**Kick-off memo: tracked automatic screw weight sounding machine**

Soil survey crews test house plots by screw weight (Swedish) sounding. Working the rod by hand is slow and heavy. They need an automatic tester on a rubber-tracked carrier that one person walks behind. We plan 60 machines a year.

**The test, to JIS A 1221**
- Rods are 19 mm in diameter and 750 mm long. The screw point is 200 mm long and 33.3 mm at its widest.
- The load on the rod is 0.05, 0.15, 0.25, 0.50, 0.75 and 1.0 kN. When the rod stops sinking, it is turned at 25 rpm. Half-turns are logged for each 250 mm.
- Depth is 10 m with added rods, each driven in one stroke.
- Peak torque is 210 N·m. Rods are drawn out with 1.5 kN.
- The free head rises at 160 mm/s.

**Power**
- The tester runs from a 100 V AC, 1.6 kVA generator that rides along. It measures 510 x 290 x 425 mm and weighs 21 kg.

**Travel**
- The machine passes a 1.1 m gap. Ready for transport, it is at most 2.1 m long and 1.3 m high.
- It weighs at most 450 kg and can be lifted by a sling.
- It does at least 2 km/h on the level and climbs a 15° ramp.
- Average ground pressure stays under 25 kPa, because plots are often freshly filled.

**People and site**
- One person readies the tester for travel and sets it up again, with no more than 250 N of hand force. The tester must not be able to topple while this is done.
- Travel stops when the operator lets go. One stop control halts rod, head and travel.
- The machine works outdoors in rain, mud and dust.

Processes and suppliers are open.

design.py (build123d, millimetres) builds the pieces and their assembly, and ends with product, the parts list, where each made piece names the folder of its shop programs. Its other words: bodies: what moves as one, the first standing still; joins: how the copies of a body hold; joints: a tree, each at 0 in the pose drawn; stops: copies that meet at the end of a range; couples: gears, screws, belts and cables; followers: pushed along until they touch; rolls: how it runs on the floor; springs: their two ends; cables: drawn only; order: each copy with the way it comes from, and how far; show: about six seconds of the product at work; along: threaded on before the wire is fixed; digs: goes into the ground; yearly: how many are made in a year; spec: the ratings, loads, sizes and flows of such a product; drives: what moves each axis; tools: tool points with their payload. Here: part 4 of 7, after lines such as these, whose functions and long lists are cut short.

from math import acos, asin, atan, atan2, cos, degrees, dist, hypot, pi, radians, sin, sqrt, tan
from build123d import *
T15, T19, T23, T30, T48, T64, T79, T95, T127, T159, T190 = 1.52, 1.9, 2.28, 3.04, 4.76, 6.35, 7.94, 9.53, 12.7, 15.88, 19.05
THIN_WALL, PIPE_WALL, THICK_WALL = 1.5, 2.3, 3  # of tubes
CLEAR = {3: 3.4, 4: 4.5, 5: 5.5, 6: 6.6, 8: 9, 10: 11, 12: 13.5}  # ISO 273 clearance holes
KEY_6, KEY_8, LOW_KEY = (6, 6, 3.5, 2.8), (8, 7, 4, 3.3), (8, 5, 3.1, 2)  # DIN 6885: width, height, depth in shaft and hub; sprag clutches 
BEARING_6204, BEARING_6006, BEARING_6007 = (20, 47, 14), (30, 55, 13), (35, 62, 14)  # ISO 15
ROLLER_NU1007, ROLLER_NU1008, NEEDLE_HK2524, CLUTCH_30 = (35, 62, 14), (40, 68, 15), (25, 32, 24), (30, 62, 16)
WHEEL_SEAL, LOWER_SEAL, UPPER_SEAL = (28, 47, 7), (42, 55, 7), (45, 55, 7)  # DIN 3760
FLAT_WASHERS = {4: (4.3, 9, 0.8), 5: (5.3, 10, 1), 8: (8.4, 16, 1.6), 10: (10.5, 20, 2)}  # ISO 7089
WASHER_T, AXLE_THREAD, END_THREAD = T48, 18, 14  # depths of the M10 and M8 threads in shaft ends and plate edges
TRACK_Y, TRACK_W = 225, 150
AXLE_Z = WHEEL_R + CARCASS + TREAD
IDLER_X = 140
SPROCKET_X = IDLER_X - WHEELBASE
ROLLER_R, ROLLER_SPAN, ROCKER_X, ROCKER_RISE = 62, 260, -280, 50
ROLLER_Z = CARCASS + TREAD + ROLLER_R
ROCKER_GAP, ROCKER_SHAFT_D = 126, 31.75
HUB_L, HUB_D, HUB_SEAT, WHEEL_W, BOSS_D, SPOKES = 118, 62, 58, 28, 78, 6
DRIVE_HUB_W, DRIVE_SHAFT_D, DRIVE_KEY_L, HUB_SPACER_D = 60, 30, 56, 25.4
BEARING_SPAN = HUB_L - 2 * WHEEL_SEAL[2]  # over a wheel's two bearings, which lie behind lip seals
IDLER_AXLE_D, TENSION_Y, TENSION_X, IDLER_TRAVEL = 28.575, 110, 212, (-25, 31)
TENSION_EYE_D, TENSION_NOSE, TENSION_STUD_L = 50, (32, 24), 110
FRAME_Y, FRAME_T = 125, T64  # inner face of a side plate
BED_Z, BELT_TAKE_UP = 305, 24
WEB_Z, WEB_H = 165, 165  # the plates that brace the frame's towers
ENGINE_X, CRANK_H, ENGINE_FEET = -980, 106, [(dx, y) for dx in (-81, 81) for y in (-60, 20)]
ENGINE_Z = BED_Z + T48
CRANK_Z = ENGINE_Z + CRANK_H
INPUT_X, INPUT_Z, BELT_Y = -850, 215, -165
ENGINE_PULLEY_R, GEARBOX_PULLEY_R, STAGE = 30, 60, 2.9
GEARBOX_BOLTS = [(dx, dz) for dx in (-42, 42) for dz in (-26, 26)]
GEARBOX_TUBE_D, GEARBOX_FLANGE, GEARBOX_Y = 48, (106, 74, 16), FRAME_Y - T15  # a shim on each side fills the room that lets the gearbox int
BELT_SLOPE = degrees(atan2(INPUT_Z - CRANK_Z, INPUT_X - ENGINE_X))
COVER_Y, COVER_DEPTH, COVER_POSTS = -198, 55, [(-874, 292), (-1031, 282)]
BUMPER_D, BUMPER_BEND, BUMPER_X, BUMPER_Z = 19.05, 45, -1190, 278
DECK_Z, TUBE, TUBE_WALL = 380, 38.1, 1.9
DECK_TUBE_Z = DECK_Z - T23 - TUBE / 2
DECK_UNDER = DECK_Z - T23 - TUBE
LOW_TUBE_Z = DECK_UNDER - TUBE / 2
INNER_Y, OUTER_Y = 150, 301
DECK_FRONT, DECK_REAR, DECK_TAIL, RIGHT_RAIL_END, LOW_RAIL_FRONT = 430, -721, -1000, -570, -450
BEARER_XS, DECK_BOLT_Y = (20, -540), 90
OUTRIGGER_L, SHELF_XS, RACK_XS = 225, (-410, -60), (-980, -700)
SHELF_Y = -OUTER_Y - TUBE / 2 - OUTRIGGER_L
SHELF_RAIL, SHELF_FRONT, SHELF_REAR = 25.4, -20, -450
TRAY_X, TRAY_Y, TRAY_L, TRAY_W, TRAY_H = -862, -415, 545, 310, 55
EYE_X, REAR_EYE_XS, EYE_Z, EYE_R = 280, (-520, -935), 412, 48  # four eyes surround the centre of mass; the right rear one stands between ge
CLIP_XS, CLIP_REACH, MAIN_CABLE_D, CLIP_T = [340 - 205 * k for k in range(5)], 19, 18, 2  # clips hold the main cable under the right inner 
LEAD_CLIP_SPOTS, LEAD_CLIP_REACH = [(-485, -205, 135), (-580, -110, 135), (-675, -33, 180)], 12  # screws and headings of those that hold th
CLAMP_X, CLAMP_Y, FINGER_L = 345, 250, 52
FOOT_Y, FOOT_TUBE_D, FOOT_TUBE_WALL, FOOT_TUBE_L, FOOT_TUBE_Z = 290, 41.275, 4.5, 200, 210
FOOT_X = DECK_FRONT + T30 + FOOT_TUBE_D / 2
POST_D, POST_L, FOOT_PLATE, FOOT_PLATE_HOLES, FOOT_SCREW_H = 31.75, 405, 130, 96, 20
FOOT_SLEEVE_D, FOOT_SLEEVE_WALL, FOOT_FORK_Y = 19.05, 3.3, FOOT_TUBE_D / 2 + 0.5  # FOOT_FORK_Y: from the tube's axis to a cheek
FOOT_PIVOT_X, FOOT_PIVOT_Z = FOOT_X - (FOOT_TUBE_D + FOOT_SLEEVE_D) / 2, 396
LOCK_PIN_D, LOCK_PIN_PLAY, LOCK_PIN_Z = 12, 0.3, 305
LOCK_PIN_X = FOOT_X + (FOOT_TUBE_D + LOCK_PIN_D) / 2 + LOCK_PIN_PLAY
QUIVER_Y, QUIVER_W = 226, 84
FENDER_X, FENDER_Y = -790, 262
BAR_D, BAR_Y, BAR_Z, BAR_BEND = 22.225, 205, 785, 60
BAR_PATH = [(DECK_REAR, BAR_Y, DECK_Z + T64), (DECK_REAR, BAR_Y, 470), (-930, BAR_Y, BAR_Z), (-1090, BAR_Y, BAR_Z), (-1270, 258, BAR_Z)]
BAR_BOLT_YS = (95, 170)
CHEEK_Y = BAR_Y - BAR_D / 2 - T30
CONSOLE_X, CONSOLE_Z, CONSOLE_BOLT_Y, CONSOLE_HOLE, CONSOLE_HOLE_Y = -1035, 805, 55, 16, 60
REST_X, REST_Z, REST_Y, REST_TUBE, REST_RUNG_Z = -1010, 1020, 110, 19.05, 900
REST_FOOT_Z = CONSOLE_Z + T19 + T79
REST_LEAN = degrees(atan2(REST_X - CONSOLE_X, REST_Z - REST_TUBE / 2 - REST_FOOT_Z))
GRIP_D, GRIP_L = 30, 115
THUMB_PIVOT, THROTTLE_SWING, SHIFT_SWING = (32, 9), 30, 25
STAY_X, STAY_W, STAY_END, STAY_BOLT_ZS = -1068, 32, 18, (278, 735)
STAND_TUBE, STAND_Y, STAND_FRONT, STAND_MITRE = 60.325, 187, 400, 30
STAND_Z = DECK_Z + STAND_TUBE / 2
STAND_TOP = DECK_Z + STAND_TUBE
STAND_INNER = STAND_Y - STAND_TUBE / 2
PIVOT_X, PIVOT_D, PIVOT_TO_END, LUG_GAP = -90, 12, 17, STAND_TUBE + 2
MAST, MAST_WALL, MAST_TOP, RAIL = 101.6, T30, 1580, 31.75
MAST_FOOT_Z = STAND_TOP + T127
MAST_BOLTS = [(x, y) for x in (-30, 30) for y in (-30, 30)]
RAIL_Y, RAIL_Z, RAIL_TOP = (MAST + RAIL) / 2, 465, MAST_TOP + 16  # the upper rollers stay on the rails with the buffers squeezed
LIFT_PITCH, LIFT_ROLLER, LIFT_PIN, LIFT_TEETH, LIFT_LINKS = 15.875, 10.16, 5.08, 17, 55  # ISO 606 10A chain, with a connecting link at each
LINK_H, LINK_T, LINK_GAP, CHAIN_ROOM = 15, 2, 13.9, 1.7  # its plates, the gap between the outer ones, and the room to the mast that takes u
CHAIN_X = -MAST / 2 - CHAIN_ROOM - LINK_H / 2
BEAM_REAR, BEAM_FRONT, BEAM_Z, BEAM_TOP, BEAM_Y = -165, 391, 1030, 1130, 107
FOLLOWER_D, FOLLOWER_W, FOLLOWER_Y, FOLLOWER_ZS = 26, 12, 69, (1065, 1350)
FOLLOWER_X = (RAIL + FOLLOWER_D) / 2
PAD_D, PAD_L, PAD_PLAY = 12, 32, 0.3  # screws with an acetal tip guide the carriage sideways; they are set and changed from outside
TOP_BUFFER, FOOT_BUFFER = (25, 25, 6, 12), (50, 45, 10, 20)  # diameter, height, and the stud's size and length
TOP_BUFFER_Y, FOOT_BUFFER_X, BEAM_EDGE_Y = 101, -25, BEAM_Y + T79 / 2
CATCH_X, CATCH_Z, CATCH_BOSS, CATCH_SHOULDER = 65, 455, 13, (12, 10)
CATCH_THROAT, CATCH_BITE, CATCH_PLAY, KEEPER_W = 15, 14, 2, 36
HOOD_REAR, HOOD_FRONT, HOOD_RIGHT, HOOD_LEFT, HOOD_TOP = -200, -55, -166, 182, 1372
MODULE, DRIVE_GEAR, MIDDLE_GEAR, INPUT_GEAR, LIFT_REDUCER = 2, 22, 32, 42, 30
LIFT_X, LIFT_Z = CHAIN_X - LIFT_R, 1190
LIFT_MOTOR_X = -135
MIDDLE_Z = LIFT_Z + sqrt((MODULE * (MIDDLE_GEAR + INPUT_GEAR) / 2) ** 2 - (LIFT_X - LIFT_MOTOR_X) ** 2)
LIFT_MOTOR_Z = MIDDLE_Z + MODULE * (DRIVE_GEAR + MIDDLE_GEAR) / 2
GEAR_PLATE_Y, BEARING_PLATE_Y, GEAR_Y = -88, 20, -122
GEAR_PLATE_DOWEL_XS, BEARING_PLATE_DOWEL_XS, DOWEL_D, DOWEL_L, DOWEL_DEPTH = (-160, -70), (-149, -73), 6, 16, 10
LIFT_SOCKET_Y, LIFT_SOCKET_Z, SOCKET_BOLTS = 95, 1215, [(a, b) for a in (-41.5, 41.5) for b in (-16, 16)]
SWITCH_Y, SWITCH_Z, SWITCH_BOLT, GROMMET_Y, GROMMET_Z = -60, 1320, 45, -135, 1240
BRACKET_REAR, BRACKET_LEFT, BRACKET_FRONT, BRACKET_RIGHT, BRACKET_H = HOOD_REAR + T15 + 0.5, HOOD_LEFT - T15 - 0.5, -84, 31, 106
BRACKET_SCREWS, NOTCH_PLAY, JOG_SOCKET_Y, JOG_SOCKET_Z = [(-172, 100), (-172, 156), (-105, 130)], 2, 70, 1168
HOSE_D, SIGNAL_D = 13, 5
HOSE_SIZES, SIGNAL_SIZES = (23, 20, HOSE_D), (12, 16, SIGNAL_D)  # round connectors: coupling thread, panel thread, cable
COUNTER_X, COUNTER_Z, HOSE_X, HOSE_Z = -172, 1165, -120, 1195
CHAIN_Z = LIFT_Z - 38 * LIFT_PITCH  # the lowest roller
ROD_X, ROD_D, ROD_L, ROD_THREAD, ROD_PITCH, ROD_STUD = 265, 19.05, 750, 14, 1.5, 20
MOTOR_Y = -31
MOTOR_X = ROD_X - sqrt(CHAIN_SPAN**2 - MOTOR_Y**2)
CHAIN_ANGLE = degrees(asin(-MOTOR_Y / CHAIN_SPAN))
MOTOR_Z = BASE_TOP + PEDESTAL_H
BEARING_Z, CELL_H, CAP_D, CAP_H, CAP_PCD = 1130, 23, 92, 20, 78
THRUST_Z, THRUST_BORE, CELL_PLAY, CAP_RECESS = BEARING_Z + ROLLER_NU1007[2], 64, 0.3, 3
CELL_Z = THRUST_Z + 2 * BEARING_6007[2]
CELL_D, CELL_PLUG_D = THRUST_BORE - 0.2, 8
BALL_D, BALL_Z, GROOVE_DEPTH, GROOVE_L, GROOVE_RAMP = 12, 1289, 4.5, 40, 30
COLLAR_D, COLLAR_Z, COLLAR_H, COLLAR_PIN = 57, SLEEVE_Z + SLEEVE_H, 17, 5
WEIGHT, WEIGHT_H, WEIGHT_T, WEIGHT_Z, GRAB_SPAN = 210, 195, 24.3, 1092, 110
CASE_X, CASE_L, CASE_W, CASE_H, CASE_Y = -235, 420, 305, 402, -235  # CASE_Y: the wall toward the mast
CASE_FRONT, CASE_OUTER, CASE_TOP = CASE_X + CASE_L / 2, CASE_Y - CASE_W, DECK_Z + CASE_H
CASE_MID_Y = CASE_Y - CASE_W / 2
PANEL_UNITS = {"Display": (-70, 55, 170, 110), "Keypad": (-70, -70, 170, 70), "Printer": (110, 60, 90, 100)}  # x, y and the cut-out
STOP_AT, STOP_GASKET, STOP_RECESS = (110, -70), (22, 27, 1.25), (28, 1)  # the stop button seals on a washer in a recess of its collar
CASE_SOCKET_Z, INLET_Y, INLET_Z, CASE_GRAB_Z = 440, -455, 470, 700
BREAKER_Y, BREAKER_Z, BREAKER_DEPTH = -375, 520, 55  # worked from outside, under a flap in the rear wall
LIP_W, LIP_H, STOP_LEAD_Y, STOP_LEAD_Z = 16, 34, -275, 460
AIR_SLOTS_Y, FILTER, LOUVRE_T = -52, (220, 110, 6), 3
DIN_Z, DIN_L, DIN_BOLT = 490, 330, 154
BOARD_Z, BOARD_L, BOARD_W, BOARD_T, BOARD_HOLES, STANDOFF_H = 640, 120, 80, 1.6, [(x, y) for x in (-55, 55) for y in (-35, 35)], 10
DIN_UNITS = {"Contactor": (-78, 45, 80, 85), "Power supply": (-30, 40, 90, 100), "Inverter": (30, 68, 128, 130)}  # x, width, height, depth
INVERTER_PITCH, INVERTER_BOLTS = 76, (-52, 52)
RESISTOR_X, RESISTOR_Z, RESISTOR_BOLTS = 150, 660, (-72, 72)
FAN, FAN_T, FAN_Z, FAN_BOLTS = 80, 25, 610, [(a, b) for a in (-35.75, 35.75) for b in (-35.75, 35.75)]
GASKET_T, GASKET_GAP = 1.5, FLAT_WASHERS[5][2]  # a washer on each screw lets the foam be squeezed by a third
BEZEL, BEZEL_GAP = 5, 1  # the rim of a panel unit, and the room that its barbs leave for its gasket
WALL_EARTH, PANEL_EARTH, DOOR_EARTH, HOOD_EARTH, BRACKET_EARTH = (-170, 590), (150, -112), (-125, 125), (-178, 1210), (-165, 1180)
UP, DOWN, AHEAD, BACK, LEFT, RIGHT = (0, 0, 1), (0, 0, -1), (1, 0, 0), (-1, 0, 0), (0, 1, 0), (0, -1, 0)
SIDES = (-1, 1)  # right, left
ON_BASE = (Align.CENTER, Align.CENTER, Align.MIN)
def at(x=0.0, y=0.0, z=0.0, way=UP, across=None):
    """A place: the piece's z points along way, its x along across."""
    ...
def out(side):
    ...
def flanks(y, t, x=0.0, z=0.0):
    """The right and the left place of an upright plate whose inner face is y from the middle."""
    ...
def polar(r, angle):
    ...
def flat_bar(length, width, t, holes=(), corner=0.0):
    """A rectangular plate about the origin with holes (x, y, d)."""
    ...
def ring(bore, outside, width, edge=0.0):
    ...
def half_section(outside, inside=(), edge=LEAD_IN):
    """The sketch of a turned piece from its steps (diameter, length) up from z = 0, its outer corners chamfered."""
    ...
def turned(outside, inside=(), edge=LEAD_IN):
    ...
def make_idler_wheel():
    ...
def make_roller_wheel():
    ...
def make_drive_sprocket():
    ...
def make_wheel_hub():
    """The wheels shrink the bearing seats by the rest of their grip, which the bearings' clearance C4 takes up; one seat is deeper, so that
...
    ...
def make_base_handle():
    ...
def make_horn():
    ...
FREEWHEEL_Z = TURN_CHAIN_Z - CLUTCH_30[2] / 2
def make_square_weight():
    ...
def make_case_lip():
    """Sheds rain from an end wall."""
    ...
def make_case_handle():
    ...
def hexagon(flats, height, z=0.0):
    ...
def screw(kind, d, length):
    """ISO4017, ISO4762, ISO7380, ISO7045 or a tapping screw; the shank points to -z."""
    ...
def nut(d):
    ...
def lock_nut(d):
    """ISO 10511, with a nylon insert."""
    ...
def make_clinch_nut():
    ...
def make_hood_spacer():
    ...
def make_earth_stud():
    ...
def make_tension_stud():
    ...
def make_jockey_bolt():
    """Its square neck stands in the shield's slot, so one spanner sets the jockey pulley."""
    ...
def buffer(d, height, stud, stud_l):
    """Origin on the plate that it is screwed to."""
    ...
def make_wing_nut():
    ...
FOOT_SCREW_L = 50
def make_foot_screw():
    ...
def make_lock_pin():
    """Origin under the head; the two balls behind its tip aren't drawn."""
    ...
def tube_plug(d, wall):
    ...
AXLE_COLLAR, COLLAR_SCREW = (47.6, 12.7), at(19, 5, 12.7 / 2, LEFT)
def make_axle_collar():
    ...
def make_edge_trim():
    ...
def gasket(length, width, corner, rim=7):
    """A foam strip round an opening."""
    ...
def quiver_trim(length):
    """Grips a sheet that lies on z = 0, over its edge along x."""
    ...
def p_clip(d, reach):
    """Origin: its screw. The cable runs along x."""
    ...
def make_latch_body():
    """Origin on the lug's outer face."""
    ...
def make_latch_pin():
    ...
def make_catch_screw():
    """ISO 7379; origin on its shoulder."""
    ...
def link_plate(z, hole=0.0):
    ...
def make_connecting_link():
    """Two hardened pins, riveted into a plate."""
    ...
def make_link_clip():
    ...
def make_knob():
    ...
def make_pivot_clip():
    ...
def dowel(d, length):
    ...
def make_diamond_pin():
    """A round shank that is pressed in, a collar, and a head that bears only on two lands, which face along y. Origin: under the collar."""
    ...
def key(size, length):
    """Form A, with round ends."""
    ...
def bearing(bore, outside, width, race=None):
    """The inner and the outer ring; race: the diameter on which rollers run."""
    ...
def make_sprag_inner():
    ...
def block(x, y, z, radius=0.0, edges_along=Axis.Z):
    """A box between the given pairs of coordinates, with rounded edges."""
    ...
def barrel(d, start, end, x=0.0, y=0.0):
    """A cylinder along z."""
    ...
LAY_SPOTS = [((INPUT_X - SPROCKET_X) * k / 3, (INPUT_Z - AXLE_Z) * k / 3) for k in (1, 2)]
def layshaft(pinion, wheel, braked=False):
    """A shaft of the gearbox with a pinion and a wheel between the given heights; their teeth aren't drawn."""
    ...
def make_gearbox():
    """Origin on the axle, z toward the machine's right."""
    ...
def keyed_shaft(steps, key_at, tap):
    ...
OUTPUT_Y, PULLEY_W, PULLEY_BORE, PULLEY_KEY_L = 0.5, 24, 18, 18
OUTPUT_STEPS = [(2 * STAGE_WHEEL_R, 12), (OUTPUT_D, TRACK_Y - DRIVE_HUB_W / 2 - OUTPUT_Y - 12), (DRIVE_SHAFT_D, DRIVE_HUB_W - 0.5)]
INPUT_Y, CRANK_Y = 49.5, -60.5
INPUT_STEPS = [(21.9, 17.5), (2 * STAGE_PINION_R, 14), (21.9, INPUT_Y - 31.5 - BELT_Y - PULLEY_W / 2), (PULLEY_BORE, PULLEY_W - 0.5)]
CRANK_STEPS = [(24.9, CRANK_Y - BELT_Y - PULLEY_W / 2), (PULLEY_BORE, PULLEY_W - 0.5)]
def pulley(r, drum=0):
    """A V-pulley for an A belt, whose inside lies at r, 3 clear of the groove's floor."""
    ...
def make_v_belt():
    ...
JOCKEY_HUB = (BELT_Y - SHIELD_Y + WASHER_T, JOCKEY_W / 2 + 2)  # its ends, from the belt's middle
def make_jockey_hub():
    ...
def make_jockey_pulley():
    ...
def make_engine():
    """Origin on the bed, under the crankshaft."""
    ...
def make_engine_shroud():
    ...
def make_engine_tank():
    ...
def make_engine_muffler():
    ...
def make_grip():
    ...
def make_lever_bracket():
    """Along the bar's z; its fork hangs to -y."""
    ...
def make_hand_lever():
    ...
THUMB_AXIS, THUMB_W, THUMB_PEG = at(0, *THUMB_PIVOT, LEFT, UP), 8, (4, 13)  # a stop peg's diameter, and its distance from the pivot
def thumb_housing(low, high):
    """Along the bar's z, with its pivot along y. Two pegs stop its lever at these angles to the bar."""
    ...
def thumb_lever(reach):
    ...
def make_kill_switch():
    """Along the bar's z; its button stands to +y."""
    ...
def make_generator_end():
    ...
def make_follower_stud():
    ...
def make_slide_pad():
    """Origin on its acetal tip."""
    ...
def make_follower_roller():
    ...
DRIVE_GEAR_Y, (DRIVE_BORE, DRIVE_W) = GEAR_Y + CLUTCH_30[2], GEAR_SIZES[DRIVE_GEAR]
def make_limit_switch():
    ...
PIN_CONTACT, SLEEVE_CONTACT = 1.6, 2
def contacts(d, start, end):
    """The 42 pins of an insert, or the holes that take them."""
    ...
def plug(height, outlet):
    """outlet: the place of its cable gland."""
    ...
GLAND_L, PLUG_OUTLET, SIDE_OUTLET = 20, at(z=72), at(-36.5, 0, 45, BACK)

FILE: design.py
def make_plug():
    with BuildPart() as male:
        add([plug(72, PLUG_OUTLET), *contacts(PIN_CONTACT, 4, 14)])
    return male.part


def make_angled_plug():
    """The cable's female end. Low, with its cable at the side: it stays clear of the deck when the mast is folded with the carriage at its lowest."""
    with BuildPart() as female:
        add(plug(62, SIDE_OUTLET))
        add(contacts(SLEEVE_CONTACT, 14, 23), mode=Mode.SUBTRACT)
    return female.part


ROUND_FLANGE, ROUND_MOUTH, ROUND_THREAD_L, PANEL_THREAD_L = 4, 14, 7, 10


def round_socket(coupling, panel, _):
    """Origin on the panel's face. The contacts of the round connectors aren't drawn."""
    with BuildPart() as socket:
        add([barrel(panel, -PANEL_THREAD_L, 0), hexagon(max(coupling, panel) + 4, ROUND_FLANGE), barrel(coupling + 3, ROUND_FLANGE, ROUND_MOUTH)])
        with Locations((0, 0, ROUND_MOUTH)):
            Hole(coupling / 2, ROUND_THREAD_L + 2)
    return socket.part


def round_outlet(coupling, *_):
    """Where the cable leaves an angled round plug."""
    return at(-coupling - 16, 0, ROUND_MOUTH + 9 + coupling / 2, BACK)


def round_plug(coupling, panel, cable_d):
    outlet = round_outlet(coupling)
    with BuildPart() as piece:
        revolve(Pos(0, 0, ROUND_MOUTH - ROUND_THREAD_L) * half_section([(coupling, ROUND_THREAD_L), (coupling + 4, 7), (coupling + 2, coupling + 3)]), Axis.Z)
        add([outlet * barrel(coupling - 1, outlet.position.X, -6), outlet * hexagon(coupling, 6, -6)])  # the cable's clamp
        add(outlet * barrel(cable_d + 0.2, -12, 0), mode=Mode.SUBTRACT)
    return piece.part


def make_breaker():
    with BuildPart() as breaker:
        add([block((-46.5, 46.5), (-21.5, 21.5), (0, 8), 4), block((-35, 35), (-20, 20), (8, 9)), block((-36.5, 36.5), (-21.5, 21.5), (9, 20), 4), block((-32, 32), (-17, 17), (-BREAKER_DEPTH, 0), 3)])
        add(at(0, -21.5, 11, AHEAD) * barrel(6, -28, 28))  # the hinge of its flap, which stands shut
        with Locations(*(at(a, b, 0, DOWN) for a, b in SOCKET_BOLTS)):
            Hole(4 / 2, 8)
    return breaker.part


def make_fan_louvre():
    """Its blades slope outward, to +z, toward +y."""
    with BuildPart() as louvre:
        add(flat_bar(FAN, FAN, LOUVRE_T, [(a, b, CLEAR[4]) for a, b in FAN_BOLTS], 4))
        add(block((-30, 30), (-30, 30), (0, LOUVRE_T)), mode=Mode.SUBTRACT)
        with BuildSketch(Plane.YZ):
            with GridLocations(10, 0, 6, 1):
                Polygon((-7, 0), (-5, 0), (7, 12), (5, 12), align=None)
        extrude(amount=31, both=True)
    return louvre.part


def make_gland():
    with BuildPart() as gland:
        add([barrel(20, -10, 0), hexagon(27, 6), barrel(26, 6, 24)])
        Hole(13.2 / 2)
    return gland.part


def make_grommet():
    return turned([(12, 2.5), (9, T15), (10, 2.5)], [(5, 5 + T15)], 0.3)


def panel_nut(d):
    with BuildPart() as piece:
        add(hexagon(d + 6, 5))
        Hole(d / 2)
    return piece.part


def panel_unit(length, width, depth, bezel=4, wall=T30 + BEZEL_GAP):
    """A unit that snaps into a cut-out: bezel above z = 0, case below, two sprung barbs on each side."""
    with BuildPart() as unit:
        add([block((-length / 2 - BEZEL, length / 2 + BEZEL), (-width / 2 - BEZEL, width / 2 + BEZEL), (0, bezel), 3), block((0.2 - length / 2, length / 2 - 0.2), (0.2 - width / 2, width / 2 - 0.2), (-depth, 0))])
        add(block((-length / 2 + 5, length / 2 - 5), (-width / 2 + 5, width / 2 - 5), (bezel - 1, bezel), 2), mode=Mode.SUBTRACT)
        for plane, half, side in ((Plane.XZ, length / 2, width), (Plane.YZ, width / 2, length)):
            with BuildSketch(plane.offset(side / 4), plane.offset(-side / 4)):
                Polygon((half - 0.3, -wall), (half + 0.5, -wall), (half - 0.3, -wall - 5), align=None)
                mirror(about=Plane.YZ)
            extrude(amount=4, both=True)
    return unit.part


def make_keypad():
    with BuildPart() as keypad:
        add(panel_unit(*PANEL_UNITS["Keypad"][2:], 25))
        with Locations((0, 0, 4)):
            with GridLocations(26, 26, 6, 2):
                Box(18, 18, 4)
    return keypad.part


def make_stop_button():
    with BuildPart() as button:
        revolve(Pos(0, 0, -50) * half_section([(20, 34), (22, 16), (30, 8), (16, 6), (40, 10)], edge=0.8), Axis.Z)
        add(ring(STOP_GASKET[0], *STOP_RECESS), mode=Mode.SUBTRACT)
    return button.part


def make_din_rail():
    with BuildPart() as rail:
        with BuildSketch(Plane.YZ):
            Polygon((0, 0), (13.5, 0), (13.5, 6.5), (17.5, 6.5), (17.5, 7.5), (12.5, 7.5), (12.5, 1), (0, 1), align=None)  # EN 60715 TH35
            mirror(about=Plane.YZ)
        extrude(amount=DIN_L / 2, both=True)
        with Locations((-DIN_BOLT, 0), (DIN_BOLT, 0)):
            Hole(CLEAR[5] / 2)
    return rail.part


def din_unit(name):
    _, width, height, depth = DIN_UNITS[name]
    with BuildPart() as unit:
        add(block((-width / 2, width / 2), (-height / 2, height / 2), (3, depth), 2))
        add(block((-width, width), (-17.5, 17.5), (0, 7.5)), mode=Mode.SUBTRACT)
        add([block((-width, width), (s * height / 2 - 14, s * height / 2 + 14), (depth - 20, depth)) for s in SIDES], mode=Mode.SUBTRACT)  # terminal steps
    return unit.part


def make_inverter():
    with BuildPart() as inverter:
        add([din_unit("Inverter")] + [block((-20, 20), (y - 8, y + 8), (0, 3), 2) for y in INVERTER_BOLTS])
        with Locations(*(at(0, y, 0, DOWN) for y in INVERTER_BOLTS)):
            Hole(5 / 2, 13)
    return inverter.part


def make_brake_resistor():
    with BuildPart() as resistor:
        add([flat_bar(40, 160, 2, [(0, y, CLEAR[5]) for y in RESISTOR_BOLTS], 3), block((-20, 20), (-62, 62), (2, 20))])
        with Locations((0, 0, 20)):
            with GridLocations(7, 0, 5, 1):
                Box(3, 124, 5, mode=Mode.SUBTRACT)
    return resistor.part


def make_fan():
    with BuildPart() as fan:
        add(flat_bar(FAN, FAN, FAN_T, [(0, 0, FAN - 4)] + [(a, b, CLEAR[4]) for a, b in FAN_BOLTS], 4))
        add(barrel(32, 0, FAN_T - 2))
        with PolarLocations(27, 4):
            Box(26, 4, 3, align=ON_BASE)  # struts
        with Locations((0, 0, 14)):
            with PolarLocations(25, 7):
                Box(22, 1.5, 18, rotation=(40, 0, 0))  # blades
    return fan.part


def make_sleeve_ring():
    with BuildPart() as band:
        Torus(27, 2)
    return band.part


def make_ball():
    with BuildPart() as ball:
        Sphere(BALL_D / 2)
    return ball.part


# ================================================================ places
WHEELS = [(IDLER_X, s * TRACK_Y, AXLE_Z) for s in SIDES] + [(ROCKER_X + dx, s * TRACK_Y, ROLLER_Z) for s in SIDES for dx in (ROLLER_SPAN / 2, -ROLLER_SPAN / 2)]
WHEEL_NAMES = ["right idler", "left idler", "right front roller", "right rear roller", "left front roller", "left rear roller"]
AXLES = [at(*wheel, RIGHT) for wheel in WHEELS]
WHEEL_BEARINGS = [axle * Pos(0, 0, z) for axle in AXLES for z in (-BEARING_SPAN / 2, BEARING_SPAN / 2 - BEARING_6204[2])]
ROCKER_Z = ROLLER_Z + ROCKER_RISE
ROCKER_OUT, ROCKER_IN = TRACK_Y + ROCKER_GAP / 2, TRACK_Y - ROCKER_GAP / 2 - T64
ROCKER_BOLTS = [at(x, y + s * (ROCKER_GAP / 2 + T64), z, out(s)) for x, y, z in WHEELS[2:] for s in SIDES] + [at(ROCKER_X, s * (ROCKER_OUT + T64), ROCKER_Z, out(s)) for s in SIDES]
SPROCKETS = [at(SPROCKET_X, s * TRACK_Y, AXLE_Z, out(s), UP) for s in SIDES]
PULLEYS = [at(ENGINE_X, BELT_Y, CRANK_Z, RIGHT), at(INPUT_X, BELT_Y, INPUT_Z, RIGHT)]
JOCKEY_X, JOCKEY_Z = jockey_spot(JOCKEY_BEHIND)
JOCKEY = at(JOCKEY_X, BELT_Y, JOCKEY_Z, RIGHT) * Rot(0, 0, BELT_SLOPE)
AXLE_ENDS = [p * Pos(0, 0, DRIVE_HUB_W / 2) for p in SPROCKETS] + [at(IDLER_X, s * IDLER_AXLE_L / 2, AXLE_Z, out(s)) for s in SIDES]
AXLE_COLLARS = [at(IDLER_X, s * (FRAME_Y + FRAME_T + 0.3), AXLE_Z, out(s), (-s, 0, 0)) for s in SIDES]
ENGINE = at(ENGINE_X, 0, ENGINE_Z)
DECK_BOLTS = [(x, s * DECK_BOLT_Y) for x in BEARER_XS for s in SIDES]
BAR_BOLTS = [(DECK_REAR, s * y) for s in SIDES for y in BAR_BOLT_YS]
BAYS = [(x, s) for s in SIDES for x in (CLAMP_X, *BEARER_XS)]
REAR_SOCKETS = [at(DECK_TAIL - T30 - FOOT_TUBE_D / 2, s * OUTER_Y, z, UP, BACK) for s, z in zip(SIDES, (DECK_UNDER - 4 - FOOT_TUBE_L, FOOT_TUBE_Z))]
FENDERS = [(-FENDER_Y, DECK_UNDER - TUBE), (FENDER_Y, DECK_UNDER)]
GRIP_WAY = (Vector(BAR_PATH[-1]) - Vector(BAR_PATH[-2])).normalized()
GRIP_WAYS = [(GRIP_WAY.X, s * GRIP_WAY.Y, 0) for s in SIDES]
BAR_ENDS = [at(BAR_PATH[-1][0], s * BAR_PATH[-1][1], BAR_Z, w, (-w[1], w[0], 0)) for s, w in zip(SIDES, GRIP_WAYS)]
FOLLOWERS = [(a * FOLLOWER_X, s, z) for z in FOLLOWER_ZS for s in SIDES for a in SIDES]
PADS = [at(0, s * (RAIL_Y + RAIL / 2 + PAD_PLAY), z, out(s)) for z in FOLLOWER_ZS for s in SIDES]
EYES = flanks(OUTER_Y + TUBE / 2, T64, EYE_X, EYE_Z) + [flanks(OUTER_Y + TUBE / 2, T64, x, EYE_Z)[k] for k, x in enumerate(REAR_EYE_XS)]
*PIVOT_LUGS, LATCH_LUG = [p for y in (STAND_Y - LUG_GAP / 2 - T64, STAND_Y + LUG_GAP / 2) for p in flanks(y, T64, PIVOT_X, STAND_Z)]
LATCH = LATCH_LUG * at(*LATCH_AT, 0, DOWN)
CATCH = at(CATCH_X, BEAM_EDGE_Y, CATCH_Z, RIGHT)
CLIPS = [at(x, -INNER_Y, DECK_UNDER, DOWN) for x in CLIP_XS]
QUIVER_SIDES = [at(QUIVER_X, y, DECK_Z, RIGHT) for y in (QUIVER_Y + T15, QUIVER_Y + QUIVER_W)]
TRIMS = {name: [p * at((a[0] + b[0]) / 2, (a[1] + b[1]) / 2, across=(b[0] - a[0], b[1] - a[1], 0)) for p in QUIVER_SIDES] for name, (a, b, _) in QUIVER_TRIMS.items()}
CHAIN_ENDS = (CHAIN_Z, CHAIN_Z + LIFT_LINKS * LIFT_PITCH)
LINKS = [at(CHAIN_X, 0, z + (s - 1) * LIFT_PITCH / 2, LEFT, UP) for s, z in zip(SIDES, CHAIN_ENDS)]
LIFT_SHAFT = at(LIFT_X, LIFT_SHAFT_Y, LIFT_Z, LEFT)
LIFT_MOTOR_SHAFT = at(LIFT_MOTOR_X, GEAR_PLATE_Y + 39.5, LIFT_MOTOR_Z, RIGHT)
MESH = degrees(atan2(LIFT_Z - MIDDLE_Z, LIFT_X - LIFT_MOTOR_X))
MIDDLE_TURN = 90 + 180 / MIDDLE_GEAR
INPUT_TURN = MESH + 180 + (MESH - MIDDLE_TURN) * MIDDLE_GEAR / INPUT_GEAR + 180 / INPUT_GEAR
DRIVE_GEAR_AT = at(LIFT_MOTOR_X, DRIVE_GEAR_Y, LIFT_MOTOR_Z, RIGHT, DOWN)
GEAR_ENDS = [DRIVE_GEAR_AT * Pos(0, 0, DRIVE_W)] + [p * Pos(0, 0, PULLEY_W / 2) for p in PULLEYS]
SHAFT_ENDS = [at(MOTOR_X, MOTOR_Y, FREEWHEEL_Z, DOWN), at(LIFT_X, CLUTCH_Y, LIFT_Z, RIGHT)]
PIN_END = at(LIFT_MOTOR_X, PIN_END_Y, MIDDLE_Z, RIGHT)
LIFT_CLUTCHES = [at(LIFT_X, CLUTCH_Y + k * CLUTCH_30[2], LIFT_Z, LEFT) for k in range(2)]
LIFT_BEARINGS = [at(LIFT_X, GEAR_PLATE_Y, LIFT_Z, RIGHT), at(LIFT_X, BEARING_PLATE_Y, LIFT_Z, LEFT)]
ENCODER = at(LIFT_X, BEARING_PLATE_Y + T159, LIFT_Z, LEFT)
SOCKETS = [at(BRACKET_REAR, LIFT_SOCKET_Y, LIFT_SOCKET_Z, BACK), at(CASE_FRONT, CASE_MID_Y, CASE_SOCKET_Z, AHEAD)]
JOG_SWITCH = at(HOOD_REAR, SWITCH_Y, SWITCH_Z, BACK)
HOSE_SOCKET, CORD_GLAND = at(HOSE_X, BRACKET_LEFT, HOSE_Z, LEFT, BACK), at(CASE_X - CASE_L / 2, INLET_Y, INLET_Z, BACK)
SIGNAL_SOCKETS = [at(BRACKET_REAR, JOG_SOCKET_Y, JOG_SOCKET_Z, BACK), at(CASE_X - CASE_L / 2, STOP_LEAD_Y, STOP_LEAD_Z, BACK, UP)]
SOCKET_WALLS = (T30, T15)  # of the lift unit's bracket and the controller
GEAR_COVER_PLACE = at(HOOD_FRONT, GEAR_COVER_Y, GEAR_COVER_Z, AHEAD)
LEAD_CLIPS = [at(x, y, DECK_Z) * Rot(0, 0, heading) for x, y, heading in LEAD_CLIP_SPOTS]
CHUCK = at(ROD_X, 0, 0) * Rot(0, 0, CHAIN_ANGLE)
TURN_MOTOR_SHAFT = at(MOTOR_X, MOTOR_Y, MOTOR_Z + 39.5, DOWN)
CHUCK_BEARINGS = [at(ROD_X, 0, THRUST_Z + k * BEARING_6007[2]) for k in range(2)]
CELL_PORT = at(ROD_X, CELL_D / 2, CELL_Z + CELL_H / 2, LEFT)
WEIGHT_XS = [BEAM_FRONT + 1 + WEIGHT_T / 2 + k * (WEIGHT_T + 1) for k in range(3)]
RIM = at(CASE_X, CASE_MID_Y, CASE_TOP)
PANEL = RIM * Pos(0, 0, GASKET_GAP)
UNIT_PLACES = {name: PANEL * Pos(x, y, T30 + BEZEL_GAP) for name, (x, y, _, _) in PANEL_UNITS.items()}
CASE_SIDE = at(CASE_X, CASE_OUTER, DECK_Z, RIGHT)
DOOR = CASE_SIDE * Pos(0, 0, GASKET_GAP)
INNER_WALL = at(CASE_X, CASE_Y - T15, 0, RIGHT)
GENERATOR = at(TRAY_X, TRAY_Y, DECK_UNDER + T19)
FAN_AT = at(CASE_X - CASE_L / 2 + T15, CASE_MID_Y, FAN_Z, AHEAD)
LOUVRE = at(CASE_X - CASE_L / 2, CASE_MID_Y, FAN_Z, BACK)
BREAKER = at(CASE_X - CASE_L / 2, BREAKER_Y, BREAKER_Z, BACK)
EARTHS = [(INNER_WALL * Pos(*WALL_EARTH), T15), (PANEL * at(*PANEL_EARTH, 0, DOWN), T30), (DOOR * at(*DOOR_EARTH, 0, DOWN), T30),
          (at(HOOD_EARTH[0], HOOD_RIGHT + T15, HOOD_EARTH[1], LEFT), T15), (at(BRACKET_EARTH[0], BRACKET_LEFT - T30, BRACKET_EARTH[1], RIGHT), T30)]  # inner face, and the sheet
STAY_BOLTS = [(at(STAY_X, s * y, z, out(s)), grip) for y, z, grip in zip((FRAME_Y + FRAME_T + T64, CHEEK_Y + T30), STAY_BOLT_ZS, (FRAME_T + T64, T30 + T64)) for s in SIDES]
HAND_LEVERS = [p * Pos(0, 0, -GRIP_L - 22) for p in BAR_ENDS] + [BAR_ENDS[1] * Pos(0, 0, -GRIP_L - 45) * Rot(0, 0, 180)]  # the third lies under the left palm, and holds the brake off
THROTTLE, SHIFT, KILL_SWITCH = (BAR_ENDS[k] * Pos(0, 0, -GRIP_L - ahead) * Rot(0, 0, turn) for k, ahead, turn in ((0, 42, 0), (1, 64, -90), (0, 60, 90)))
SHIFT_NEUTRAL = -90


def keyed(shaft, d, z, size):
    """The place of a key in its seat."""
    return shaft * at(d / 2 - size[2], 0, z, AHEAD, UP)


def point_of(place, *point):
    """A point of a piece's own, as it lies in the machine."""
    return tuple((place * Pos(*point)).position)


def way_of(place, way):
    """And a direction."""
    return tuple((place * Pos(way)).position - place.position)


def slanted(x, z, slope):
    """The place of a strip across the quiver, by its middle and its slope."""
    return at(QUIVER_X + x, QUIVER_Y + QUIVER_W / 2, DECK_Z + z) * Rot(0, -slope, 0)


if __name__ == "__main__":
    frame_side, bearer, tension_lug, cover_post, fender = make_frame_side(), make_bearer(), make_tension_lug(), make_cover_post(), make_fender()
    track, drive_sprocket, idler_wheel, roller_wheel, wheel_hub = make_track(), make_drive_sprocket(), make_idler_wheel(), make_roller_wheel(), make_wheel_hub()
    hub_spacer, axle_ring, roller_axle, outer_rocker, inner_rocker = make_hub_spacer(), make_axle_ring(), make_roller_axle(), make_outer_rocker(), make_inner_rocker()
    axle_washer, gear_washer, output_shaft = make_axle_washer(), make_gear_washer(), keyed_shaft(OUTPUT_STEPS, (TRACK_Y - OUTPUT_Y, KEY_8, DRIVE_KEY_L), 10)
    wheel_inner, wheel_outer = bearing(*BEARING_6204)
    shaft_inner, shaft_outer = bearing(*BEARING_6006)
    sprag_inner, sprag_outer = make_sprag_inner(), bearing(*CLUTCH_30)[1]
    chuck_inner, chuck_outer = bearing(*BEARING_6007)
    lower_inner, lower_outer = bearing(*ROLLER_NU1007, 42)
    upper_inner, upper_outer = bearing(*ROLLER_NU1008, 47)
    wheel_seal, gearbox_shim, cable_clip, shaft_washer, lift_spacer = ring(*WHEEL_SEAL, 0.3), make_gearbox_shim(), p_clip(MAIN_CABLE_D, CLIP_REACH), make_shaft_washer(), make_lift_spacer()
    connecting_link, closing_plate, link_clip, lever_bracket = make_connecting_link(), link_plate(LINK_GAP / 2, LIFT_PIN + 0.02), make_link_clip(), make_lever_bracket()
    mouth_trim, pocket_trim = (quiver_trim(length) for _, _, length in QUIVER_TRIMS.values())
    display_gasket, keypad_gasket, printer_gasket = (gasket(length, width, 0, BEZEL) for _, _, length, width in PANEL_UNITS.values())
    inner_rail, cross_tube, bay_tube, outrigger, arm_end, rail_cap = make_inner_rail(), make_cross_tube(), make_bay_tube(), make_outrigger(), make_arm_end(), make_rail_cap()
    foot_gusset, foot_tube, foot_post, foot_plate, lifting_eye = make_foot_gusset(), make_foot_tube(), make_foot_post(), make_foot_plate(), make_lifting_eye()
    pivot_lug, pivot_pin, pivot_clip, clamp_post, clamp_finger = make_pivot_lug(), make_pivot_pin(), make_pivot_clip(), make_clamp_post(), make_clamp_finger()
    shelf_stop, quiver_side, quiver_wall, wing_nut, foot_screw = make_shelf_stop(), make_quiver_side(), make_quiver_wall(), make_wing_nut(), make_foot_screw()
    handlebar_foot, handlebar_cheek, rest_post, grip, hand_lever = make_handlebar_foot(), make_handlebar_cheek(), make_rest_post(), make_grip(), make_hand_lever()
    stand_tube, rail, handle_post, chain_anchor, limit_dog = make_stand_tube(), make_rail(), make_handle_post(), make_chain_anchor(), make_limit_dog()
    carriage_side, beam_end, knob_ear, screw_ear, follower_boss = make_carriage_side(), make_beam_end(), make_knob_ear(), make_screw_ear(), make_follower_boss()
    follower_stud, follower_roller, slide_pad, knob, limit_switch = make_follower_stud(), make_follower_roller(), make_slide_pad(), make_knob(), make_limit_switch()
    hood_handle, base_handle, horn, square_weight = make_hood_handle(), make_base_handle(), make_horn(), make_square_weight()
    case_handle, case_lip, gland_nut, ball, generator_end = make_case_handle(), make_case_lip(), panel_nut(20), make_ball(), make_generator_end()
    inverter, standoff, plate_dowel, diamond_pin, collar_pin = make_inverter(), ring(3, 4.2, STANDOFF_H), dowel(DOWEL_D, DOWEL_L), make_diamond_pin(), dowel(COLLAR_PIN, 24)
    sprocket_key, pulley_key, m10_nut, m8_nut, m5_nut = key(KEY_8, DRIVE_KEY_L), key(KEY_6, PULLEY_KEY_L), lock_nut(10), lock_nut(8), lock_nut(5)
    hex_10x20, hex_10x100 = (screw("ISO4017", 10, length) for length in (20, 100))
    hex_8x16, hex_8x20, hex_8x25, hex_8x60 = (screw("ISO4017", 8, length) for length in (16, 20, 25, 60))
    cap_10x20, cap_10x50, cap_8x20, cap_8x30, cap_8x90 = (screw("ISO4762", *size) for size in ((10, 20), (10, 50), (8, 20), (8, 30), (8, 90)))
    cap_6x16, cap_5x25, cap_5x16, cap_4x20, cap_4x16 = (screw("ISO4762", *size) for size in ((6, 16), (5, 25), (5, 16), (4, 20), (4, 16)))
    button_8x60, button_5x20, button_5x12, button_5x10 = (screw("ISO7380", *size) for size in ((8, 60), (5, 20), (5, 12), (5, 10)))
    button_4x40, button_4x10, button_4x8 = (screw("ISO7380", 4, length) for length in (40, 10, 8))
    washer_4, washer_5, washer_8, washer_10 = (ring(*size) for size in FLAT_WASHERS.values())
    large_liner, small_liner, frame_web, axle_collar, handlebar_stay = make_large_liner(), make_small_liner(), make_frame_web(), make_axle_collar(), make_handlebar_stay()
    foot_cheek, foot_stop, foot_sleeve, foot_boss, foot_pin = make_foot_cheek(), make_foot_stop(), make_foot_sleeve(), make_foot_boss(), make_foot_pin()
    lock_pin, post_plug, clinch_nut, earth_stud, earth_nut, m4_nut = make_lock_pin(), tube_plug(POST_D, THICK_WALL), make_clinch_nut(), make_earth_stud(), nut(4), lock_nut(4)
    pan_3x6, tapping, corner_plug = screw("ISO7045", 3, 6), screw("TAPPING", 4.8, 13), tube_plug(FOOT_TUBE_D, FOOT_TUBE_WALL)
    tension_eye, tension_stud, tension_nut, top_buffer, foot_buffer = make_tension_eye(), make_tension_stud(), nut(10), buffer(*TOP_BUFFER), buffer(*FOOT_BUFFER)
    signal_socket, signal_plug, signal_nut, lead_clip = round_socket(*SIGNAL_SIZES), round_plug(*SIGNAL_SIZES), panel_nut(SIGNAL_SIZES[1]), p_clip(SIGNAL_D, LEAD_CLIP_REACH)
    hood_spacer, spacer_washer = make_hood_spacer(), ring(4.3, 8, SPACER_WASHER_T)

    assembly = Compound(children=[
        # track frame
        *[p * frame_side for p in flanks(FRAME_Y, FRAME_T)],  # Frame side
        *[at(x, FRAME_Y, LOW_TUBE_Z, RIGHT) * bearer for x in BEARER_XS],  # Bearer

        *[at(x + TUBE / 2, 0, WEB_Z + WEB_H / 2, AHEAD) * frame_web for x in BEARER_XS],  # Frame web
        *[at(x, y, DECK_UNDER - TUBE) * large_liner for x, y in DECK_BOLTS],  # Large liner
        at(ROCKER_X, ROCKER_SHAFT_L / 2, ROCKER_Z, RIGHT) * make_rocker_shaft(),  # Rocker shaft-1
        *[at(TENSION_X, s * TENSION_Y, AXLE_Z, AHEAD, UP) * tension_lug for s in SIDES],  # Tension lug
        at(ENGINE_X, 0, BED_Z) * make_engine_bed(),  # Engine bed-1
        at(BUMPER_X + BUMPER_PATH[1][2], 0, BUMPER_Z, BACK) * make_bumper(),  # Bumper-1
        # engine and gearbox
        ENGINE * make_engine(),  # Engine-1
        ENGINE * make_engine_shroud(),  # Engine shroud-1
        ENGINE * make_engine_tank(),  # Engine tank-1
        ENGINE * make_engine_muffler(),  # Engine muffler-1
        at(ENGINE_X, CRANK_Y, CRANK_Z, RIGHT) * keyed_shaft(CRANK_STEPS, (CRANK_Y - BELT_Y, KEY_6, PULLEY_KEY_L), 8),  # Crankshaft-1
        *[at(ENGINE_X + dx, y, BED_Z, DOWN) * washer_8 for dx, y in ENGINE_FEET],  # Engine washer
        *[at(ENGINE_X + dx, y, BED_Z - FLAT_WASHERS[8][2], DOWN) * hex_8x20 for dx, y in ENGINE_FEET],  # Engine bolt
        at(SPROCKET_X, 0, AXLE_Z, RIGHT) * make_gearbox(),  # Gearbox-1
        at(INPUT_X, INPUT_Y, INPUT_Z, RIGHT) * keyed_shaft(INPUT_STEPS, (INPUT_Y - BELT_Y, KEY_6, PULLEY_KEY_L), 8),  # Gearbox input-1
        at(SPROCKET_X + LAY_SPOTS[0][0], 0, AXLE_Z + LAY_SPOTS[0][1], RIGHT) * layshaft((-13, 13), (18, 32), braked=True),  # Slow layshaft-1
        at(SPROCKET_X + LAY_SPOTS[1][0], 0, AXLE_Z + LAY_SPOTS[1][1], RIGHT) * layshaft((17, 33), (-31, -19)),  # Fast layshaft-1
        *[at(SPROCKET_X, s * OUTPUT_Y, AXLE_Z, out(s), UP) * output_shaft for s in SIDES],  # Gearbox output
        *[at(SPROCKET_X + dx, s * (FRAME_Y + FRAME_T), AXLE_Z + dz, out(s)) * hex_8x20 for s in SIDES for dx, dz in GEARBOX_BOLTS],  # Gearbox bolt
        *[p * gearbox_shim for p in flanks(GEARBOX_Y, T15, SPROCKET_X, AXLE_Z)],  # Gearbox shim
        PULLEYS[0] * pulley(ENGINE_PULLEY_R, 48),  # Clutch pulley-1
        PULLEYS[1] * pulley(GEARBOX_PULLEY_R),  # Gearbox pulley-1
        *[keyed(p, PULLEY_BORE, 0, KEY_6) * pulley_key for p in PULLEYS],  # Pulley key
        at(ENGINE_X, BELT_Y, CRANK_Z, RIGHT, (INPUT_X - ENGINE_X, 0, INPUT_Z - CRANK_Z)) * make_v_belt(),  # V-belt-1
        at(ENGINE_X, COVER_Y, CRANK_Z, LEFT, BACK) * make_belt_cover(),  # Belt cover-1
        at(ENGINE_X, SHIELD_Y, CRANK_Z, LEFT, BACK) * make_belt_shield(),  # Belt shield-1
        *[at(x, -FRAME_Y - FRAME_T, z, RIGHT) * cover_post for x, z in COVER_POSTS],  # Cover post
        *[at(x, -FRAME_Y, z, LEFT) * cap_8x20 for x, z in COVER_POSTS],  # Post screw
        *[at(x, COVER_Y, z, RIGHT) * cap_6x16 for x, z in COVER_POSTS],  # Cover screw
        JOCKEY * at(z=BELT_Y - SHIELD_Y - T30, way=DOWN) * make_jockey_bolt(),  # Jockey bolt-1
        JOCKEY * make_jockey_hub(),  # Jockey hub-1
        JOCKEY * make_jockey_pulley(),  # Jockey pulley-1
        JOCKEY * Pos(0, 0, JOCKEY_HUB[1]) * m8_nut,  # Jockey nut-1
        # running gear
        *[at(SPROCKET_X, s * TRACK_Y, AXLE_Z, RIGHT) * track for s in SIDES],  # Track
        *[p * drive_sprocket for p in SPROCKETS],  # Drive sprocket
        *[keyed(p, DRIVE_SHAFT_D, 0, KEY_8) * sprocket_key for p in SPROCKETS],  # Sprocket key
        *[p * axle_washer for p in AXLE_ENDS],  # Axle washer
        *[p * Pos(0, 0, WASHER_T) * hex_10x20 for p in AXLE_ENDS],  # Axle bolt
        at(IDLER_X, IDLER_AXLE_L / 2, AXLE_Z, RIGHT, UP) * Rot(0, 0, 90) * make_idler_axle(),  # Idler axle-1
        *[p * axle_collar for p in AXLE_COLLARS],  # Axle collar
        *[p * COLLAR_SCREW * cap_5x16 for p in AXLE_COLLARS],  # Collar screw
        *[at(IDLER_X, s * TENSION_Y + T190 / 2, AXLE_Z, RIGHT) * tension_eye for s in SIDES],  # Tension eye
        *[at(IDLER_X + IDLER_AXLE_D / 2 + TENSION_STUD_L, s * TENSION_Y, AXLE_Z, AHEAD) * tension_stud for s in SIDES],  # Tension stud
        *[at(x, s * TENSION_Y, AXLE_Z, way, UP) * tension_nut for x, way in ((TENSION_X, BACK), (TENSION_X + T79, AHEAD)) for s in SIDES],  # Tension nut
        *[p * Pos(0, 0, -HUB_L / 2) * wheel_hub for p in AXLES],  # Wheel hub
        *[p * Pos(0, 0, BEARING_6204[2] - BEARING_SPAN / 2) * hub_spacer for p in AXLES],  # Hub spacer
        *[p * wheel_inner for p in WHEEL_BEARINGS],  # Wheel bearing inner
        *[p * wheel_outer for p in WHEEL_BEARINGS],  # Wheel bearing outer
        *[p * Pos(0, 0, z) * wheel_seal for p in AXLES for z in (-HUB_L / 2, BEARING_SPAN / 2)],  # Wheel seal
        *[p * Pos(0, 0, s * (HUB_L - WHEEL_W) / 2) * idler_wheel for p in AXLES[:2] for s in SIDES],  # Idler wheel
        *[p * Pos(0, 0, s * (HUB_L - WHEEL_W) / 2) * roller_wheel for p in AXLES[2:] for s in SIDES],  # Roller wheel
        *[p * Pos(0, 0, -ROCKER_GAP / 2) * roller_axle for p in AXLES[2:]],  # Roller axle
        *[p * Pos(0, 0, z) * axle_ring for p in AXLES for z in (-ROCKER_GAP / 2, BEARING_SPAN / 2)],  # Axle ring
        *[p * outer_rocker for p in flanks(ROCKER_OUT, T64, ROCKER_X, ROCKER_Z)],  # Outer rocker
        *[p * inner_rocker for p in flanks(ROCKER_IN, T64, ROCKER_X, ROCKER_Z)],  # Inner rocker
        *[p * hex_10x20 for p in ROCKER_BOLTS],  # Rocker bolt
        # deck
        *[at(DECK_REAR + TUBE / 2, s * INNER_Y, DECK_TUBE_Z, AHEAD) * inner_rail for s in SIDES],  # Inner rail
        at(DECK_TAIL, OUTER_Y, DECK_TUBE_Z, AHEAD) * make_left_rail(),  # Left rail-1
        at(RIGHT_RAIL_END, -OUTER_Y, DECK_TUBE_Z, AHEAD) * make_right_rail(),  # Right rail-1
        at(DECK_TAIL, -OUTER_Y, LOW_TUBE_Z, AHEAD) * make_low_rail(),  # Low rail-1
        *[at(x, CROSS_TUBE_L / 2, DECK_TUBE_Z, RIGHT) * cross_tube for x in BEARER_XS],  # Cross tube
        at(DECK_REAR, OUTER_Y - TUBE / 2, DECK_TUBE_Z, RIGHT) * make_rear_tube(),  # Rear tube-1
        *[at(x, y, DECK_UNDER) * large_liner for x, y in DECK_BOLTS],  # Large liner
        *[at(x, y, DECK_UNDER) * small_liner for x, y in BAR_BOLTS],  # Small liner
        *[at(x, s * (INNER_Y + OUTER_Y) / 2 + BAY_TUBE_L / 2, DECK_TUBE_Z, RIGHT) * bay_tube for x, s in BAYS],  # Bay tube
        *[at(x, -OUTER_Y - TUBE / 2, z, RIGHT) * outrigger for xs, z in ((SHELF_XS, DECK_TUBE_Z), (RACK_XS, LOW_TUBE_Z)) for x in xs],  # Outrigger
        at(SHELF_REAR, SHELF_Y - SHELF_RAIL / 2, DECK_Z - T23 - SHELF_RAIL / 2, AHEAD) * make_shelf_rail(),  # Shelf rail-1
        at(z=DECK_Z - T23) * make_deck_plate(),  # Deck plate-1
        at(*CABLE_HOLE, DECK_Z - T23) * make_edge_trim(),  # Edge trim-1
        *[at(DECK_FRONT, s * (INNER_Y + OUTER_Y) / 2, DECK_TUBE_Z, AHEAD) * arm_end for s in SIDES],  # Arm end
        *[at(DECK_TAIL, s * OUTER_Y, z, BACK) * rail_cap for s, z in zip(SIDES, (LOW_TUBE_Z, DECK_TUBE_Z))],  # Rail cap
        *[at(DECK_FRONT + T30, s * FOOT_Y + T64 / 2, DECK_UNDER, RIGHT) * foot_gusset for s in SIDES],  # Foot gusset
        *[p * foot_cheek for y in (FOOT_Y - FOOT_FORK_Y - T64, FOOT_Y + FOOT_FORK_Y) for p in flanks(y, T64, FOOT_PIVOT_X, FOOT_PIVOT_Z)],  # Foot cheek
        *[at(FOOT_STOP_X, s * FOOT_Y, DECK_Z + FOOT_STOP_H / 2, BACK) * foot_stop for s in SIDES],  # Foot stop
        *[at(FOOT_X, s * FOOT_Y, FOOT_TUBE_Z, UP, BACK) * foot_tube for s in SIDES],  # Foot tube
        *[p * foot_tube for p in REAR_SOCKETS],  # Foot tube
        *[p * at(way=DOWN) * corner_plug for p in REAR_SOCKETS],  # Corner plug
        REAR_SOCKETS[1] * Pos(0, 0, FOOT_TUBE_L) * corner_plug,  # Corner plug-3
        *[p * lifting_eye for p in EYES],  # Lifting eye
        *[p * pivot_lug for p in PIVOT_LUGS],  # Pivot lug
        LATCH_LUG * make_latch_lug(),  # Latch lug-1
        at(CATCH_X + CATCH_THROAT - KEEPER_L / 2, INNER_Y - (TUBE + KEEPER_W) / 2, DECK_TUBE_Z - T95 / 2) * make_catch_keeper(),  # Catch keeper-1
        LATCH * make_latch_body(),  # Latch body-1
        LATCH * make_latch_pin(),  # Latch pin-1
        *[p * cable_clip for p in CLIPS],  # Cable clip
        *[p * lead_clip for p in LEAD_CLIPS],  # Lead clip
        *[p * Pos(0, 0, CLIP_T) * button_5x12 for p in LEAD_CLIPS],  # Clip bolt
        *[p * at(0, 0, -T23, DOWN) * m5_nut for p in LEAD_CLIPS],  # Clip nut
        *[p * Pos(0, 0, CLIP_T) * tapping for p in CLIPS],  # Clip screw
        *[at(CLAMP_X, s * CLAMP_Y, DECK_Z) * clamp_post for s in SIDES],  # Clamp post
        *[at(x, CASE_OUTER - 0.5, DECK_Z + 22.5, RIGHT) * shelf_stop for x in (CASE_X - 120, CASE_FRONT - 32)],  # Shelf stop
        *[at(CASE_X + s * (CASE_L / 2 + 0.5), CASE_OUTER + 22, DECK_Z + 22.5, AHEAD if s > 0 else BACK) * shelf_stop for s in SIDES],  # Shelf stop
        at(TRAY_X, TRAY_Y, DECK_UNDER) * make_generator_tray(),  # Generator tray-1
        at(-60, OUTER_Y, DECK_Z) * make_tie_rail(),  # Tie rail-1
        *[p * quiver_side for p in QUIVER_SIDES],  # Quiver side
        *[p * mouth_trim for p in TRIMS["Mouth trim"]],  # Mouth trim
        *[p * pocket_trim for p in TRIMS["Pocket trim"]],  # Pocket trim
        *[slanted(x - polar(QUIVER_WALL_L / 2, slope)[0], z - polar(QUIVER_WALL_L / 2, slope)[1], slope) * quiver_wall for (x, z), slope in QUIVER_WALLS],  # Quiver wall
        slanted(polar(BELLY_L / 2 + 8, 40)[0] - 3, polar(BELLY_L / 2 + 8, 40)[1] + 1, 40) * make_quiver_belly(),  # Quiver belly-1
        at(QUIVER_X, QUIVER_Y + QUIVER_W - T15, DECK_Z, RIGHT) * make_pocket_back(),  # Pocket back-1
        *[at(x, y, DECK_Z) * hex_10x100 for x, y in DECK_BOLTS],  # Deck bolt
        *[at(x, y, DECK_UNDER - TUBE, DOWN) * m10_nut for x, y in DECK_BOLTS],  # Deck nut
        *[at(FENDER_X, y, z, RIGHT) * fender for y, z in FENDERS],  # Fender
        *[at(x, s * OUTER_Y, z - T19, DOWN) * tapping for s, (_, z) in zip(SIDES, FENDERS) for x in FENDER_SCREW_XS],  # Fender screw
        *[at(FOOT_X, s * FOOT_Y, T64) * foot_post for s in SIDES],  # Foot post
        *[at(FOOT_X, s * FOOT_Y) * foot_plate for s in SIDES],  # Foot plate
        *[at(FOOT_X, s * FOOT_Y, T64 + POST_L) * post_plug for s in SIDES],  # Post plug
        *[at(FOOT_PIVOT_X, s * FOOT_Y + FOOT_TUBE_D / 2, FOOT_PIVOT_Z, RIGHT) * foot_sleeve for s in SIDES],  # Foot sleeve
        *[at(FOOT_X - FOOT_TUBE_D / 2 + FOOT_BOSS_STEPS[0][1], s * FOOT_Y, FOOT_TUBE_Z + FOOT_SCREW_H, BACK) * foot_boss for s in SIDES],  # Foot boss
        *[at(FOOT_X - POST_D / 2 - FOOT_SCREW_L, s * FOOT_Y, FOOT_TUBE_Z + FOOT_SCREW_H, BACK) * foot_screw for s in SIDES],  # Foot screw
        *[at(FOOT_PIVOT_X, s * (FOOT_Y + FOOT_FORK_Y + T64 + 4), FOOT_PIVOT_Z, out(-s)) * foot_pin for s in SIDES],  # Foot pin
        *[at(LOCK_PIN_X, s * (FOOT_Y + FOOT_FORK_Y + T64), LOCK_PIN_Z, out(s)) * lock_pin for s in SIDES],  # Lock pin
        *[at(CLAMP_X, s * CLAMP_Y, STAND_TOP, UP, out(-s)) * clamp_finger for s in SIDES],  # Clamp finger
        *[at(CLAMP_X, s * CLAMP_Y, STAND_TOP + T95) * wing_nut for s in SIDES],  # Wing nut
        *[at(PIVOT_X, s * (STAND_Y + LUG_GAP / 2 + T64 + 4), STAND_Z, out(-s)) * pivot_pin for s in SIDES],  # Pivot pin
        *[at(PIVOT_X, s * (STAND_Y - LUG_GAP / 2 - T64 - 0.6), STAND_Z, out(-s), DOWN) * pivot_clip for s in SIDES],  # Pivot clip
        *[at(FOOT_PIVOT_X, s * (FOOT_Y - FOOT_FORK_Y - T64 - 0.6), FOOT_PIVOT_Z, out(-s), DOWN) * pivot_clip for s in SIDES],  # Pivot clip
        # handlebar
        at(DECK_REAR, -BAR_Y, DECK_Z + T64) * make_right_handlebar(),  # Right handlebar-1
        at(DECK_REAR, BAR_Y, DECK_Z + T64) * make_left_handlebar(),  # Left handlebar-1
        *[at(DECK_REAR, s * BAR_FOOT_Y, DECK_Z, UP, out(s)) * handlebar_foot for s in SIDES],  # Handlebar foot
        *[p * handlebar_cheek for p in flanks(CHEEK_Y, T30, CONSOLE_X, CONSOLE_Z)],  # Handlebar cheek
        at(CONSOLE_X, CHEEK_Y, CONSOLE_Z - TUBE / 2, RIGHT) * make_console_tube(),  # Console tube-1
        *[at(CONSOLE_X, s * CONSOLE_BOLT_Y, CONSOLE_Z - TUBE) * small_liner for s in SIDES],  # Small liner
        *[at(x, y, DECK_Z + T64) * hex_8x60 for x, y in BAR_BOLTS],  # Handlebar bolt
        *[at(x, y, DECK_UNDER, DOWN) * m8_nut for x, y in BAR_BOLTS],  # Handlebar nut
        *[at(STAY_X, s * (FRAME_Y + FRAME_T), STAY_BOLT_ZS[0], (-s, 0, 0), UP) * handlebar_stay for s in SIDES],  # Handlebar stay
        *[p * hex_8x25 for p, _ in STAY_BOLTS],  # Stay bolt
        *[p * at(0, 0, -clamped, DOWN) * m8_nut for p, clamped in STAY_BOLTS],  # Stay nut
        at(CONSOLE_X, 0, CONSOLE_Z, RIGHT) * make_console(),  # Console-1
        at(CONSOLE_X, 0, CONSOLE_Z + T19) * make_rest_foot(),  # Rest foot-1
        *[at(CONSOLE_X, s * REST_Y, REST_FOOT_Z) * Rot(0, REST_LEAN, 0) * rest_post for s in SIDES],  # Rest post
        at(CONSOLE_X + (REST_RUNG_Z - REST_FOOT_Z) * tan(radians(REST_LEAN)), REST_Y - REST_TUBE / 2, REST_RUNG_Z, RIGHT) * Rot(0, 0, -REST_LEAN) * make_rest_rung(),  # Rest rung-1
        at(REST_X, 0, REST_Z) * make_rest_bar(),  # Rest bar-1
        *[at(CONSOLE_X, s * CONSOLE_BOLT_Y, REST_FOOT_Z) * button_8x60 for s in SIDES],  # Console screw
        *[at(CONSOLE_X, s * CONSOLE_BOLT_Y, CONSOLE_Z - TUBE, DOWN) * m8_nut for s in SIDES],  # Console nut
        *[p * Pos(0, 0, 5 - GRIP_L) * grip for p in BAR_ENDS],  # Grip
        *[p * lever_bracket for p in HAND_LEVERS],  # Lever bracket
        *[p * hand_lever for p in HAND_LEVERS[:2]],  # Steering lever
        HAND_LEVERS[2] * hand_lever,  # Brake lever-1
        THROTTLE * thumb_housing(0, THROTTLE_SWING),  # Throttle housing-1
        THROTTLE * THUMB_AXIS * thumb_lever(60),  # Throttle lever-1
        SHIFT * thumb_housing(SHIFT_NEUTRAL - SHIFT_SWING, SHIFT_NEUTRAL + SHIFT_SWING),  # Shift housing-1
        SHIFT * THUMB_AXIS * Rot(0, 0, SHIFT_NEUTRAL) * thumb_lever(70),  # Shift lever-1
        KILL_SWITCH * make_kill_switch(),  # Kill switch-1
        # stand and mast
        *[at(PIVOT_X - PIVOT_TO_END, s * STAND_Y, STAND_Z, AHEAD) * stand_tube for s in SIDES],  # Stand tube
        at(0, STAND_INNER, STAND_TOP - TUBE / 2, RIGHT) * make_cross_member(),  # Cross member-1
        *[at(x, y, STAND_TOP - TUBE) * large_liner for x, y in MAST_BOLTS],  # Large liner
        at(ROD_X, 0, STAND_Z) * make_rod_guide(),  # Rod guide-1
        CATCH * Pos(0, 0, CATCH_SHOULDER[1] / 2) * make_catch_lug(),  # Catch lug-1
        CATCH * Pos(0, 0, -T95 / 2) * make_mast_catch(),  # Mast catch-1
        CATCH * at(z=CATCH_SHOULDER[1] / 2, way=DOWN) * make_catch_screw(),  # Catch screw-1
        *[at(FOOT_BUFFER_X, s * BEAM_EDGE_Y, STAND_TOP) * foot_buffer for s in SIDES],  # Lower buffer
        at(z=STAND_TOP) * make_mast_foot(),  # Mast foot-1
        at(z=MAST_FOOT_Z) * make_mast_front(),  # Mast front-1
        at(z=MAST_FOOT_Z, across=BACK) * make_mast_back(),  # Mast back-1
        at(z=MAST_TOP) * make_mast_cap(),  # Mast cap-1
        *[at(0, s * RAIL_Y, RAIL_Z) * rail for s in SIDES],  # Rail
        *[at(0, s * RAIL_Y, RAIL_TOP, UP, RIGHT) * handle_post for s in SIDES],  # Handle post
